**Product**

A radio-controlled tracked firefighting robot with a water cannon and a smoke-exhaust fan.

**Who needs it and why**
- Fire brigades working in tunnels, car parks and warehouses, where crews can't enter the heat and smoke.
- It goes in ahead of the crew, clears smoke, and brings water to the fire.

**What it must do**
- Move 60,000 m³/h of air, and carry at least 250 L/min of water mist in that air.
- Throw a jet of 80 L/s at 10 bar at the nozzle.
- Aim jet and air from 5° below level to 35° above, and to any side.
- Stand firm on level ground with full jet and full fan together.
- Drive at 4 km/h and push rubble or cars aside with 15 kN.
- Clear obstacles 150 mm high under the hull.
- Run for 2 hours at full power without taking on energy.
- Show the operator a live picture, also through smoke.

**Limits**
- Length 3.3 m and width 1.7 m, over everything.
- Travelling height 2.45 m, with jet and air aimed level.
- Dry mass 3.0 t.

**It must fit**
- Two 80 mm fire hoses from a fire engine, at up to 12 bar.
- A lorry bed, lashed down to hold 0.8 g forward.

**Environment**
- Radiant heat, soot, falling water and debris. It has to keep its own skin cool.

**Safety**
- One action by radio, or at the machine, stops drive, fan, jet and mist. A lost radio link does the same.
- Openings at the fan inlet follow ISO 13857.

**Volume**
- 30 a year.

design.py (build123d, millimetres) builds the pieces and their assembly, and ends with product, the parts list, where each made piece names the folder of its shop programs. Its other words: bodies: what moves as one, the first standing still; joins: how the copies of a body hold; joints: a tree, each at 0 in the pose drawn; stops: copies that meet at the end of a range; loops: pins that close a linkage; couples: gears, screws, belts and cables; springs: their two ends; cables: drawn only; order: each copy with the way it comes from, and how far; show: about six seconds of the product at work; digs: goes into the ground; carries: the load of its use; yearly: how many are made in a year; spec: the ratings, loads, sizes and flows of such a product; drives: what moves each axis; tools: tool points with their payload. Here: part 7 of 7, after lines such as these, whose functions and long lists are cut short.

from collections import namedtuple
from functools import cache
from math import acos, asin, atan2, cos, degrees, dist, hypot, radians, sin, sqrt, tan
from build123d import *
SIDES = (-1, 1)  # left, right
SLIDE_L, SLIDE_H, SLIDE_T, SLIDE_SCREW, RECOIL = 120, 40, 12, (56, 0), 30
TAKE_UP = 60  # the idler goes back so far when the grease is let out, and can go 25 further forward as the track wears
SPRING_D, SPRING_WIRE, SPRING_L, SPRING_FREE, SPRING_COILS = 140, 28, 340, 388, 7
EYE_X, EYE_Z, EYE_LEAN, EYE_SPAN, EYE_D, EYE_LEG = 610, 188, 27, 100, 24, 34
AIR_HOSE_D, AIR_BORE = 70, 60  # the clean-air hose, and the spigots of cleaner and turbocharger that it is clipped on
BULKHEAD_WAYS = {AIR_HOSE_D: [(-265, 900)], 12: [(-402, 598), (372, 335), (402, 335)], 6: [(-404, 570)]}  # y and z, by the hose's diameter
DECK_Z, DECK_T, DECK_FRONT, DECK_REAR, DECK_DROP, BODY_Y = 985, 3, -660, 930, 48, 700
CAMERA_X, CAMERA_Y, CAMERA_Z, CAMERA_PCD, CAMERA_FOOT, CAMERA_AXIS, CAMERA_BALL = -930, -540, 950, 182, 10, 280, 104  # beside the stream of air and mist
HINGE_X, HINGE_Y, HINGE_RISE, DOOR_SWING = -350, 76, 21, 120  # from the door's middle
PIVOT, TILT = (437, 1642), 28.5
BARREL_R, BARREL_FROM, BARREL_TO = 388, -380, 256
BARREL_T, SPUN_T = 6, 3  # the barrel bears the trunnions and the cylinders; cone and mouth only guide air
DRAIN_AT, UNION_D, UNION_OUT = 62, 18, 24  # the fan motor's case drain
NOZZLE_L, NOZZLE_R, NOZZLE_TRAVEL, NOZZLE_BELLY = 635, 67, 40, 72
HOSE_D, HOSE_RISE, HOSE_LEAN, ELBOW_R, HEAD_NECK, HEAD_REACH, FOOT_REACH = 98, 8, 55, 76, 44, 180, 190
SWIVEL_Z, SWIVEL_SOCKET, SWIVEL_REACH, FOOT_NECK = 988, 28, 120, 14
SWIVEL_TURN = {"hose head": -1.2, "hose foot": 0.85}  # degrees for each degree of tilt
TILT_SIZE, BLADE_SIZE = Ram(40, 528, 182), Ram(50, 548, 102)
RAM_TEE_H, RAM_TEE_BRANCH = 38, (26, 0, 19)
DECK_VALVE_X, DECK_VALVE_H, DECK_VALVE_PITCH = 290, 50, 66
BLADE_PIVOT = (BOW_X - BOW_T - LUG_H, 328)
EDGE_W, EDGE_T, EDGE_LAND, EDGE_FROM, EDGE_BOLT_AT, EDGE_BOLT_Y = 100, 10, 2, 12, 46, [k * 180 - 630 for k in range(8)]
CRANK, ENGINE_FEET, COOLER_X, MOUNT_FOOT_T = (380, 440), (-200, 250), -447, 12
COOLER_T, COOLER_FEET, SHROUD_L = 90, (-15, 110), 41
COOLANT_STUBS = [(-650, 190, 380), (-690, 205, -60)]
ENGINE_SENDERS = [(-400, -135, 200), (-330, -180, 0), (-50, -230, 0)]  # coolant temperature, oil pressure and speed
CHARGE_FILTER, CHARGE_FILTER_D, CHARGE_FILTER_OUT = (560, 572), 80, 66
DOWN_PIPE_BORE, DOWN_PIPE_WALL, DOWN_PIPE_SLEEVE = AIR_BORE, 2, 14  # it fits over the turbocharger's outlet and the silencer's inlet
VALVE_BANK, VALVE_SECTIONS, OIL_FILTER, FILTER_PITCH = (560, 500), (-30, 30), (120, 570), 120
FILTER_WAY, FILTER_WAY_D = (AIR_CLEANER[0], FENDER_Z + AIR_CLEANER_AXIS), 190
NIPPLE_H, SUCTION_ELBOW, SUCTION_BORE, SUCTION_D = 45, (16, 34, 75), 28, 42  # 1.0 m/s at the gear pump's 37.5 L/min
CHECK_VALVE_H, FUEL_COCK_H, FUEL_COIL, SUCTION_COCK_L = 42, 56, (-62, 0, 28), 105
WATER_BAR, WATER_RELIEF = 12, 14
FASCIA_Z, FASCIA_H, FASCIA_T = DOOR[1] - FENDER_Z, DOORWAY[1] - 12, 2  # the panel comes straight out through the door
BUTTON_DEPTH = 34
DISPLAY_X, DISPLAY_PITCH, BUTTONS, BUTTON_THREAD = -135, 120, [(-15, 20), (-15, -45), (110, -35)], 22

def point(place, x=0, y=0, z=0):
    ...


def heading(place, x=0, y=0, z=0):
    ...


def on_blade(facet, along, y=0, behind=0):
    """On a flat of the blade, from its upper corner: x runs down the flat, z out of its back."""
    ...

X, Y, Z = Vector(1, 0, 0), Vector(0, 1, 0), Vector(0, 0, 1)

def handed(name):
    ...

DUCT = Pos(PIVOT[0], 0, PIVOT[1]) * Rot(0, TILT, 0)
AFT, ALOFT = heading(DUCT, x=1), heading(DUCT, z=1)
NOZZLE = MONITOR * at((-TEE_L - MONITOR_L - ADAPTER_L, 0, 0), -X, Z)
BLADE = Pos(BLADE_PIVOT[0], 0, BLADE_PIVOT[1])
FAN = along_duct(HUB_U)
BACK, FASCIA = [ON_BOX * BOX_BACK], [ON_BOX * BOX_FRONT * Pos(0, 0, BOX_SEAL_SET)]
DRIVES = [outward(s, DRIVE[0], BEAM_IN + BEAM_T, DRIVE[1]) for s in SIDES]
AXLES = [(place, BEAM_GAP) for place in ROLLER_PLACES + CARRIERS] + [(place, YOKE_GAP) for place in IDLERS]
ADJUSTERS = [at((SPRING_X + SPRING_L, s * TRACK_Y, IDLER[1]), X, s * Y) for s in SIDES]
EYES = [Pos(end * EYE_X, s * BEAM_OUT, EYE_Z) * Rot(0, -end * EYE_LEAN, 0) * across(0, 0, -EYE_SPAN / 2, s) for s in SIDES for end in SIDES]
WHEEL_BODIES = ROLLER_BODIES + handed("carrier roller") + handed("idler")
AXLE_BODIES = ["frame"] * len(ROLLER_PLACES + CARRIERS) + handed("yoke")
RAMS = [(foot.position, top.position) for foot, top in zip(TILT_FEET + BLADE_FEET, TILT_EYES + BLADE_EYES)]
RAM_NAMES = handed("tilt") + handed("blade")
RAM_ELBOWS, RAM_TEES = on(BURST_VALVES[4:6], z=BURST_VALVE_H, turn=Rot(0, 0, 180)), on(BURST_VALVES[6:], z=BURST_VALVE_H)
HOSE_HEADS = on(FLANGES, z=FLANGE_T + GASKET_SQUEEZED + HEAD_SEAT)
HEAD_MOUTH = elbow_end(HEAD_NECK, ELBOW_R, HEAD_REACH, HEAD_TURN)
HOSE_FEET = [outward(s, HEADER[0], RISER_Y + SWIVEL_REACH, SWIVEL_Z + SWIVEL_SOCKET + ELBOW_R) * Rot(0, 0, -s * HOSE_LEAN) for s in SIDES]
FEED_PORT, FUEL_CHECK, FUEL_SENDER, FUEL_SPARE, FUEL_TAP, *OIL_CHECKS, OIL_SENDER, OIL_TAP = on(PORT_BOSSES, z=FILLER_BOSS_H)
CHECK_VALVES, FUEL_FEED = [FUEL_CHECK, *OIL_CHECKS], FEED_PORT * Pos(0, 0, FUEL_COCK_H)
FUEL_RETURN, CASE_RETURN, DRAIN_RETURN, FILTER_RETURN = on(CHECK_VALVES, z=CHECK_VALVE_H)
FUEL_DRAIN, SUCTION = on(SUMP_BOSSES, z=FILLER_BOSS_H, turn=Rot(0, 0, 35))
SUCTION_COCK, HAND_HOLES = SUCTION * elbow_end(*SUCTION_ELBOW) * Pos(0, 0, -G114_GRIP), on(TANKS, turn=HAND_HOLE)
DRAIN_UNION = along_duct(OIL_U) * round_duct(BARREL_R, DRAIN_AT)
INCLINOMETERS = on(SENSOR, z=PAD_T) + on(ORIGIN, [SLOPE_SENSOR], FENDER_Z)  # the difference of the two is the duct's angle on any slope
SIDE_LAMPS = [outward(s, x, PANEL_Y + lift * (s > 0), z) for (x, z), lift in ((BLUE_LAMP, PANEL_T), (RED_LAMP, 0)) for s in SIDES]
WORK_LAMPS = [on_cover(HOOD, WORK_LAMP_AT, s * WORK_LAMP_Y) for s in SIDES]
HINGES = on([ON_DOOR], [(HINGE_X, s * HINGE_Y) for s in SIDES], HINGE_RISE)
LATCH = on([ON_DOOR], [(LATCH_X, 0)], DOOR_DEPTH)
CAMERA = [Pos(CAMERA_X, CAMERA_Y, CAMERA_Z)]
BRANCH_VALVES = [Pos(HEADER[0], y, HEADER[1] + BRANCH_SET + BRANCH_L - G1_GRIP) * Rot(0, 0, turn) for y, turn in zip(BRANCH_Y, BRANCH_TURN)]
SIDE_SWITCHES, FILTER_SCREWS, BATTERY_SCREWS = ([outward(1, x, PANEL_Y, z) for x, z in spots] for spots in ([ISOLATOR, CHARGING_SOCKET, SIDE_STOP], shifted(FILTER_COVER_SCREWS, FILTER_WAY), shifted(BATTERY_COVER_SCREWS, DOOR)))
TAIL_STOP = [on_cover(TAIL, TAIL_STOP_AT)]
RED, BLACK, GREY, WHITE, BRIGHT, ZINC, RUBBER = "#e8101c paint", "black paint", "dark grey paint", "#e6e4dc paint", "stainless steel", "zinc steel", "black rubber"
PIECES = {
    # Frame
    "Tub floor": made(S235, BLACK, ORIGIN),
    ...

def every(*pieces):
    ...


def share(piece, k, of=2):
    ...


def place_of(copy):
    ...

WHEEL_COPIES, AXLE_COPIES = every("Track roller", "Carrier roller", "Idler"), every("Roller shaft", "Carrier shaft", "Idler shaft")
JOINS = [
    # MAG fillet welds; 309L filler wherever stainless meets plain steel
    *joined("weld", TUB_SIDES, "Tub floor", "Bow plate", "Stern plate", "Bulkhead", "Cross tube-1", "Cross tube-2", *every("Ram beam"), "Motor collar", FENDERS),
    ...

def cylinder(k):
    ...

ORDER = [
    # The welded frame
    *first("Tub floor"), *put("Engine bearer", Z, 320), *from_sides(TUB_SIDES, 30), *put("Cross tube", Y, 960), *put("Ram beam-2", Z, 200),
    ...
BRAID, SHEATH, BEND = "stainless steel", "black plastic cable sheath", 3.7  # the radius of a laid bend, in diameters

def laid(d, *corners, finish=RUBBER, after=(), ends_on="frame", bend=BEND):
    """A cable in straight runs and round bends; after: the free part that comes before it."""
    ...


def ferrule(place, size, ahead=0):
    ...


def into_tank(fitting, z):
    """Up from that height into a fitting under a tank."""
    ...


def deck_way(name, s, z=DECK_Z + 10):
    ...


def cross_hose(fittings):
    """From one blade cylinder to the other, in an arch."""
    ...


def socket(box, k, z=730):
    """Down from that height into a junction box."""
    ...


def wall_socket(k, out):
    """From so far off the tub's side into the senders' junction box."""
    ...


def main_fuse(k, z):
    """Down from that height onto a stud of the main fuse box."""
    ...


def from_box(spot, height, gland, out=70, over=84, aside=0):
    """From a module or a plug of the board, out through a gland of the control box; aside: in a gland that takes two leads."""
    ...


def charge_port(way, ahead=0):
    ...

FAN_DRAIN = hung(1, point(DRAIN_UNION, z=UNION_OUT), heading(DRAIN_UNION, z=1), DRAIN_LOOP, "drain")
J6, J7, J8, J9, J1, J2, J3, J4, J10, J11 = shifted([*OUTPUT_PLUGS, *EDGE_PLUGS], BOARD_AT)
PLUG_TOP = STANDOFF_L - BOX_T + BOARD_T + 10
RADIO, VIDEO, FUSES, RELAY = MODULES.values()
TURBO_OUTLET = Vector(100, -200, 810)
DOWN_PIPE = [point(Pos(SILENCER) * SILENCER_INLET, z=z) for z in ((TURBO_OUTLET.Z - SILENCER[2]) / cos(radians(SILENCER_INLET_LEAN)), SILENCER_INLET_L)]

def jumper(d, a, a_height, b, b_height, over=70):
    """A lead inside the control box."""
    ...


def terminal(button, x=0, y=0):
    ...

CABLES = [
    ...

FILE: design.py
    laid(12, *from_box((VIDEO[0] - 25, VIDEO[1]), 30, 1, 74, 102), (110, *BULKHEAD_WAYS[12][0]), (-660, *BULKHEAD_WAYS[12][0]), (-700, -400, 730), *socket(0, 11)),
    laid(10, *from_box(FUSES, 34, 2, 150), (315, -200, 690), (330, -60, 700), (700, 250, 712), *main_fuse(0, 720)),
    laid(6, *from_box((VIDEO[0], VIDEO[1] + 15), 30, 3, 50, 96), (400, -420, 900), (780, -410, 900), (1050, -540, 880), (1150, -540, 600), terminal(place_of("Antenna-1"))),
    laid(8, *from_box(J9, PLUG_TOP, 4, 100, 100, -2), (365, 240, 665), (-20, 240, 650), (-100, 250, 640), (-100, 205, 640)),
    laid(4, *from_box((J9[0] - 12, J9[1] - 4), PLUG_TOP, 4, 45, 56, 4), (325, -405, 632), (130, -370, 600), *[point(FEED_PORT, FUEL_COIL[0] - x, 0, FUEL_COIL[2]) for x in (50, 0)]),  # fuel cock
    laid(8, *from_box(J10, PLUG_TOP, 5, 80, 66), (300, -335, 620), *wall_socket(3, 90)),
    laid(6, *from_box((RELAY[0] + 30, RELAY[1] - 5), 46, 6, 50, 124, 3), (500, -424, 750), (720, -412, 750), (760, -390, 850), (930, -200, 935), (1030, -70, 908), point(TAIL_STOP[0], z=-60), terminal(TAIL_STOP[0])),  # tail's stop button
    laid(6, *from_box((RELAY[0] + 20, RELAY[1] - 15), 46, 6, 100, 118, -3), (380, -380, 650), (330, -404, 612), *[(x, *BULKHEAD_WAYS[6][0]) for x in (130, -640)], (-890, -330, 670), (-915, 500, 670),
         point(SIDE_SWITCHES[2], z=-90), terminal(SIDE_SWITCHES[2])),  # right side's stop button
    laid(10, *from_box((J8[0] + 24, J8[1]), PLUG_TOP, 7), (560, -404, 716), (770, -404, 716), *socket(1, 8, 716)),
    laid(10, *from_box((J6[0] + 20, J6[1]), PLUG_TOP, 8, 85), (690, -389, 681), (740, 330, 681), (780, 440, 716), *socket(2, 4, 716)),
    laid(10, *from_box((J7[0] + 10, J7[1]), PLUG_TOP, 9), (712, -404, 670), (760, 150, 690), (845, 230, 690), (845, 420, 716), *socket(2, 5, 716)),
    # Senders
    *[laid(5, (CRANK[0] + x, y, CRANK[1] + z), (CRANK[0] + x, -280, CRANK[1] + z), *wall_socket(k, 70)) for k, (x, y, z) in zip((1, 9, 11), ENGINE_SENDERS)],
    laid(5, *wall_socket(0, 68)[::-1], (-60, -335, 538), (-200, -335, 538), *into_tank(FUEL_SENDER, 538)),
    laid(5, *wall_socket(8, 62)[::-1], (-280, -350, 300), (-280, 280, 300), (-262, 325, 480), *into_tank(OIL_SENDER, 540)),
    laid(5, *[point(INCLINOMETERS[1], x, 16, 20) for x in (30, 70)], (920, -560, 700), *socket(1, 3, 700)),
    # From the junction boxes
    laid(8, CAMERA[0].position, point(CAMERA[0], z=-140), *socket(0, 8)),
    laid(5, point(WORK_LAMPS[0], z=-14), point(WORK_LAMPS[0], z=-90), *socket(0, 4, 715)),
    laid(5, point(WORK_LAMPS[1], z=-14), point(WORK_LAMPS[1], z=-90), (-950, 0, 700), *socket(0, 9, 700)),
    laid(5, point(SIDE_LAMPS[0], z=-14), point(SIDE_LAMPS[0], z=-70), *socket(0, 3)),
    laid(5, point(SIDE_LAMPS[1], z=-14), point(SIDE_LAMPS[1], z=-60), (-660, 600, 680), (-700, -470, 690), *socket(0, 7, 700)),
    *[laid(5, point(valve, z=180), point(valve, z=215 + 8 * k), (932, -240, 880 + 10 * k), (932, -440, 725 + 10 * k), *socket(1, 9 + k, 712 - 7 * k)) for k, valve in enumerate(BRANCH_VALVES)],
    laid(8, *socket(1, 6, 722)[::-1], *socket(2, 6, 722)),
    *[laid(5, (x, 0, z), (x, 0, 620), (825 + 16 * k, 200, 630), (852 + 8 * k, 420, 671 + 5 * k), (834 + 18 * k, 452, 695), *socket(2, k, 695)) for k, (x, z) in enumerate(((490, 575), (620, 575), (790, 570)))],
    *[laid(5, *[(VALVE_BANK[0] + x, 377, z) for z in (605, 660 - 8 * k)], (905 + 8 * k, 400, 660 - 8 * k), (922 + 8 * k, 470, 696), *socket(2, (3, 11)[k], 696 + 3 * k), finish=SHEATH) for k, x in enumerate(VALVE_SECTIONS)],
    laid(5, (775, 19, 290), (775, 95, 290), (845, 100, 330), (845, 100, 600), (921, 400, 644), (938, 470, 696), *socket(2, 10, 702), finish=SHEATH),
    # In the control box
    jumper(6, (FUSES[0] + 20, FUSES[1] + 18), 34, J1, PLUG_TOP), jumper(6, (RELAY[0] + 20, RELAY[1] + 15), 46, J2, PLUG_TOP, 78),
    jumper(4, (FUSES[0], FUSES[1] + 20), 34, (RADIO[0], RADIO[1] - 15), 38, 60), jumper(4, (FUSES[0] + 10, FUSES[1] + 22), 34, (VIDEO[0] - 10, VIDEO[1] - 15), 30, 60),
    jumper(4, (RADIO[0] + 20, RADIO[1] - 8), 38, J3, PLUG_TOP, 56), jumper(4, (FUSES[0] + 25, FUSES[1] - 15), 34, (RELAY[0] - 25, RELAY[1] - 15), 46),
    jumper(4, (RADIO[0] + 28, RADIO[1] - 20), 38, (RELAY[0] - 32, RELAY[1] + 25), 46, 65), jumper(4, J11, PLUG_TOP, (RELAY[0] + 30, RELAY[1] + 27), 46, 64),  # the radio's stop contacts and the board's enable output, in the relay's loop
    laid(4, *[point(BACK[0], RELAY[0], RELAY[1] + 20, z) for z in (46, 93)], point(place_of("Stop button-1"), z=-55), terminal(place_of("Stop button-1"))),
    laid(5, point(BACK[0], J3[0], J3[1] - 5, PLUG_TOP), point(BACK[0], J3[0], J3[1] - 5, 92), point(FASCIA[0], DISPLAY_X + 90, -15, -47), point(FASCIA[0], DISPLAY_X, 0, -24), point(FASCIA[0], DISPLAY_X, 0, FASCIA_T)),
    *[laid(3, point(BACK[0], J4[0], J4[1] + 5 - 5 * k, PLUG_TOP), point(BACK[0], J4[0], J4[1] + 5 - 5 * k, 50), point(BACK[0], *button, 50), point(FASCIA[0], *button, FASCIA_T - BUTTON_DEPTH)) for k, button in enumerate(BUTTONS)],
    # Working oil: tank, gear pump, valve bank, filter and back
    laid(SUCTION_D, point(SUCTION_COCK, z=SUCTION_COCK_L), ferrule(SUCTION, SUCTION_ELBOW, 157), (640, 285, 574), (932, 300, 440), (932, 56, 440)),
    laid(18, (905, 0, 488), (905, 0, 655), (700, 70, 660), (625, 185, 618), (625, 260, 500), (625, 332, 500)),
    laid(18, (475, 355, 525), (400, 355, 525), (260, 370, 574), (166, 370, 574)),
    laid(18, (74, 392, 574), (20, 392, 574), (-60, 400, 455), *into_tank(FILTER_RETURN, 455)),
    *[laid(12, (550 + 20 * k, 332, 525), (550 + 20 * k, 230, 525), (520 + 20 * k, 200, 880), (DECK_VALVE_X + 8 * s, 0, 885 + 8 * s), (DECK_VALVE_X + 8 * s, 0, DECK_Z)) for k, s in enumerate(SIDES)],
    *[laid(12, (475, y, 475), (400, y, 475), (300, y, z), (-740 - 50 * k, y, z), *[point(RAM_TEES[k], z=RAM_TEE_H + ahead) for ahead in (75, 0)], ends_on="right blade cylinder") for k, (y, z) in enumerate(BULKHEAD_WAYS[12][1:])],
    *[cross_hose(ends) for ends in zip(RAM_ELBOWS, RAM_TEES)],
    # Charge oil at 25 bar: the gear pump's second section sends all of it through the charge filter to the travel pump's gallery, which feeds the fan pump and the brake valve
    laid(18, (1030, -25, 430), (1105, -25, 430), (1105, 128, 430), (985, 128, 465), charge_port(1, 270), charge_port(1)),
    laid(18, charge_port(-1), charge_port(-1, 70), charge_port(-1, 70) - Z * 137, (450, 56, CHARGE_FILTER[1] - 137)),
    laid(14, (670, -56, 425), (670, -120, 425), (822, -120, 425), (822, -56, 425)),
    laid(8, (660, -25, 345), (660, -25, 240), (745, -25, 240)),
    # It leaves the pumps' cases by a DN19 line of its own, through the cooler to the tank: 1.5 bar at most when cold
    laid(18, (780, -56, 512), (780, -125, 512), (640, -125, 512), (640, -56, 512)),
    laid(28, (460, 56, 385), (460, 130, 385), (460, 365, 295), (-420, 365, 295), (-420, 255, 295)),
    laid(28, (CASE_RETURN.position.X, 255, 420), *into_tank(CASE_RETURN, 420)),
    # The motors' cases drain by the gallery straight to the tank
    {"d": 10, "finish": ZINC, "through": [["duct", point(DRAIN_UNION, z=z), heading(DRAIN_UNION, z=-1)] for z in (-BARREL_T - UNION_OUT, 66 - BARREL_R)]},
    laid(10, deck_way("drain", 1), deck_way("drain", 1, 880), (885, 165, 740), (875, 160, 330), (822, 25, 300), (822, 25, 256), after=FAN_DRAIN),
    laid(18, (745, 0, 228), (690, 0, 228), (610, 0, 318), (440, 175, 318), (300, 175, 225), (0, 175, 225), (-130, 345, 400), *into_tank(DRAIN_RETURN, 400)),
    # Engine: fuel feed and return, coolant and air
    *[laid(12, (port.position.X, -150, 440), *into_tank(port, 440)) for port in (FUEL_FEED, FUEL_RETURN)],
    *[laid(38, (CRANK[0] + x, y, CRANK[1] + z), (COOLER_X + COOLER_T / 2, y, CRANK[1] + z)) for x, y, z in COOLANT_STUBS],
    laid(AIR_HOSE_D, *[(FILTER_WAY[0], y, FILTER_WAY[1]) for y in (190, 100)], *[(x, *BULKHEAD_WAYS[AIR_HOSE_D][0]) for x in (-760, -370)], (-190, -200, 810), (-90, -200, 810), bend=3.4),
    # The flexible down pipe, lined, in a glass-fibre sleeve; oil hoses keep 50 from all lagging, and leads 40
    laid(DOWN_PIPE_BORE + 2 * (DOWN_PIPE_WALL + DOWN_PIPE_SLEEVE), TURBO_OUTLET, TURBO_OUTLET + X * 55, *DOWN_PIPE, finish="aluminium", bend=3.15),
]

# ---------------------------------------------------------------- the product

BODIES = {"frame": []}
for piece_name, (_, _, owners) in PIECES.items():
    owners = [owners] if isinstance(owners, str) else owners
    for index, owner in enumerate(owners):
        BODIES.setdefault(owner, []).extend(share(piece_name, index, len(owners)))
BODIES["frame"] = []  # it takes all that is left


def joint(name, kind, base, moves, where, axis, **more):
    return {"name": name, "type": kind, "on": base, "moves": moves, "at": where, "axis": axis, **more}


def ram_joints(name, foot, top):
    size = TILT_SIZE if "tilt" in name else BLADE_SIZE
    out = (top - foot).length - size.shut
    return [joint(f"{name} cylinder", "hinge", "frame", f"{name} cylinder", foot, Y), joint(f"{name} stroke", "slide", f"{name} cylinder", f"{name} rod", top, (top - foot).normalized(), range=[-out, size.stroke - out])]


def swing(pivot, foot, top, size, way):
    """The angles, from the pose as drawn, at which a cylinder's piston bottoms; way: the sense in which it pushes."""
    a, b = (dist(pivot, (pin.X, pin.Z)) for pin in (foot, top))
    drawn, *ends = (degrees(acos((a**2 + b**2 - c**2) / (2 * a * b))) for c in ((top - foot).length, size.shut, size.shut + size.stroke))
    return sorted(way * (end - drawn) for end in ends)


TILT_RANGE, BLADE_RANGE = swing(PIVOT, *RAMS[0], TILT_SIZE, 1), swing(BLADE_PIVOT, *RAMS[2], BLADE_SIZE, -1)
IDLER_STOPS = [("take-up", 0, "Idler", "Track"), ("take-up", TAKE_UP, "Track adjuster", "Adjuster plunger"), ("recoil", 0, "Yoke back", "Tension nut"), ("recoil", RECOIL, "Spring guide", "Track adjuster")]


def drive(name, fixed, moving, rated, peak, speed, brake=True):
    return {"joint": name, "by": [fixed, moving], "rated": rated, "peak": peak, "speed": speed, "brake": brake}


product = {
    "name": "Tracked smoke-exhaust and firefighting robot",
    "yearly": 30,
    "pieces": {name: entry if "bought" in entry else {"folder": name.lower().replace(" ", "_"), **entry} for name, (entry, _, _) in PIECES.items()},
    "bodies": BODIES,
    "joins": JOINS,

    "joints": [
        *[joint(name, "hinge", "frame", body, place.position, -Y) for name, body, place in zip(handed("drive"), handed("sprocket"), DRIVES)],
        *[joint(f"{side} take-up", "slide", "frame", f"{side} adjuster", ADJUSTERS[k].position, X, range=[0, TAKE_UP], holds_by=share("Adjuster plunger", k) + share("Track adjuster", k)) for k, side in enumerate(("left", "right"))],
        *[joint(name, "slide", base, body, place_of(nut).position, X, range=[0, RECOIL]) for name, base, body, nut in zip(handed("recoil"), handed("adjuster"), handed("yoke"), every("Tension nut"))],
        *[joint(body, "hinge", base, body, place.position, -Y) for body, base, (place, _) in zip(WHEEL_BODIES, AXLE_BODIES, AXLES)],
        joint("tilt", "hinge", "frame", "duct", DUCT.position, Y, range=TILT_RANGE, holds_by=cylinder(0)),
        joint("fan", "hinge", "duct", "fan", FAN.position, AFT),
        joint("pattern", "slide", "duct", "nozzle sleeve", NOZZLE.position, heading(NOZZLE, z=1), range=[0, NOZZLE_TRAVEL]),
        joint("blade", "hinge", "frame", "blade", BLADE.position, Y, range=BLADE_RANGE, holds_by=cylinder(2)),
        *[one for name, (foot, top) in zip(RAM_NAMES, RAMS) for one in ram_joints(name, foot, top)],
        # The swivels have no stops; their ranges are as far as the hoses turn them
        *[joint(body, "hinge", base, body, place.position, Y, range=sorted(SWIVEL_TURN[end] * tilt for tilt in TILT_RANGE))
          for end, base, places in (("hose head", "duct", HOSE_HEADS), ("hose foot", "frame", HOSE_FEET)) for body, place in zip(handed(end), places)],
        joint("camera pan", "hinge", "frame", "camera yoke", CAMERA[0].position, Z, range=[-180, 180]),
        joint("camera tilt", "hinge", "camera yoke", "camera head", point(CAMERA[0], z=CAMERA_AXIS), Y, range=[-40, 28]),
        joint("door", "hinge", "frame", "door", HINGES[0].position, -Z, range=[0, DOOR_SWING], after={"latch": 90}),
        joint("latch", "hinge", "door", "latch", LATCH[0].position, Y, range=[0, 90], holds_by=["Latch housing-1", "Latch handle-1"]),
    ],
    "stops": [
        *[{"joint": name, "at": end, "between": share(a, k) + share(b, k)} for slide, end, a, b in IDLER_STOPS for k, name in enumerate(handed(slide))],
        *[{"joint": name, "at": end, "between": cylinder(k)} for name, k, ends in (("tilt", 0, TILT_RANGE), ("blade", 2, BLADE_RANGE)) for end in ends],
        {"joint": "door", "at": DOOR_SWING, "between": ["Hinge leaf-1", "Hinge foot-1"]},
    ],
    "loops": [{"between": [f"{name} rod", body], "at": top, "axis": Y} for name, body, (_, top) in zip(RAM_NAMES, ("duct", "duct", "blade", "blade"), RAMS)],
    "couples": [
        *[{"follows": body, "drive": f"{side} drive", "between": [wheel, f"Sprocket-{k + 1}"], "belt": f"Track-{k + 1}"}
          for k, side in enumerate(("left", "right")) for body, wheel in zip(WHEEL_BODIES, WHEEL_COPIES) if body.startswith(side)],
        # Each jet hose turns its two free swivels, and passes outside the rim of the mouth at every tilt; the ratios are those at which it keeps its length
        *[{"follows": body, "drive": "tilt", "ratio": ratio, "cable": True} for end, ratio in SWIVEL_TURN.items() for body in handed(end)],
    ],
    "springs": [{"copy": spring, "from": [base, place_of(spring).position], "to": [yoke, point(place_of(spring), z=SPRING_L)]} for spring, base, yoke in zip(every("Recoil spring"), handed("adjuster"), handed("yoke"))],
    "drives": [
        drive("left drive", "Travel motor-1", "Travel hub-1", 1700, 2900, 374),  # 4.7 km/h
        drive("right drive", "Travel motor-2", "Travel hub-2", 1700, 2900, 374),
        drive("tilt", *cylinder(0), 4000, 4300, 5),  # of both cylinders on their shortest lever, drawing in at 210 bar or pushing at their port relief; the brake is the counterbalance valve
        drive("fan", "Fan motor-1", "Fan motor shaft-1", 110, 150, 17400, brake=False),  # 2,900 rpm
        drive("pattern", "Nozzle body-1", "Nozzle sleeve-1", 800, 1200, 10),
        drive("blade", *cylinder(2), 5000, 5800, 10),  # of both cylinders, drawing in at 210 bar; the brake is the valve bank's load-holding valve
        drive("camera pan", "Camera base-1", "Camera yoke-1", 6, 10, 60),
        drive("camera tilt", "Camera yoke-1", "Camera head-1", 4, 8, 40),
    ],
    "tools": [{"on": "Nozzle sleeve-1", "at": point(NOZZLE, z=NOZZLE_L), "payload_kg": 10}],  # the water in the monitor; the jet's reaction stands under loads
    "cables": CABLES,
    "order": ORDER,
    "show": [
        {"move": {"left drive": 240, "right drive": 240, "blade": -30, "tilt": -28, "camera pan": 50}, "seconds": 2},
        {"move": {"tilt": 10, "fan": 1080, "pattern": NOZZLE_TRAVEL, "camera pan": -40, "camera tilt": 25}, "seconds": 2.5},
        {"move": {"left drive": 480, "right drive": 0, "blade": 0, "tilt": 0, "fan": 2160, "pattern": 0, "camera pan": 0, "camera tilt": 0}, "seconds": 2},
    ],
    "digs": ["Wear edge-1"],
    "carries": [{"on": ["Front hatch-1"], "newtons": 1000}],  # a fitter on the deck
    "spec": {
        "grams": 2600000,
        "volts": 24,
        "size": [2930, 1530, 2635],
        "mates": [["Inlet pipe-1", "G3"], ["Inlet pipe-2", "G3"], ["Nozzle adapter-1", "G3"]],
        "loads": [
            {"on": "Nozzle body-1", "newtons": 3600, "way": heading(NOZZLE, z=-1), "at": point(NOZZLE, z=NOZZLE_L - 50)},  # the reaction of 80 L/s at 10 bar
            {"on": "Wear edge-1", "newtons": 15000, "way": X, "at": point(BLADE * on_blade(3, EDGE_BOLT_AT))},  # all that the tracks can push
            {"on": "Tow eye-1", "newtons": 15000, "way": X, "at": place_of("Tow eye-1").position},
            {"on": "Lashing eye-1", "newtons": 10200, "way": -X, "at": point(EYES[0], EYE_LEG + EYE_SPAN / 2, EYE_SPAN / 2)},  # half of 0.8 g on a lorry
            *[{"in": copy, "bar": WATER_BAR} for copy in every("Header", "Monitor tube", "Mist ring")],
        ],
        "flows": [
            {"of": "water", "bar": WATER_BAR, "in": point(place_of("Inlet coupling-1"), z=60), "out": point(HOSE_FEET[0], FOOT_REACH - 10, 0, FOOT_NECK + ELBOW_R), "bore": 65},
            {"of": "water", "bar": WATER_BAR, "in": point(HOSE_HEADS[0] * HEAD_MOUTH, z=-10), "out": point(NOZZLE, z=440), "bore": 65},
        ],
    },
}
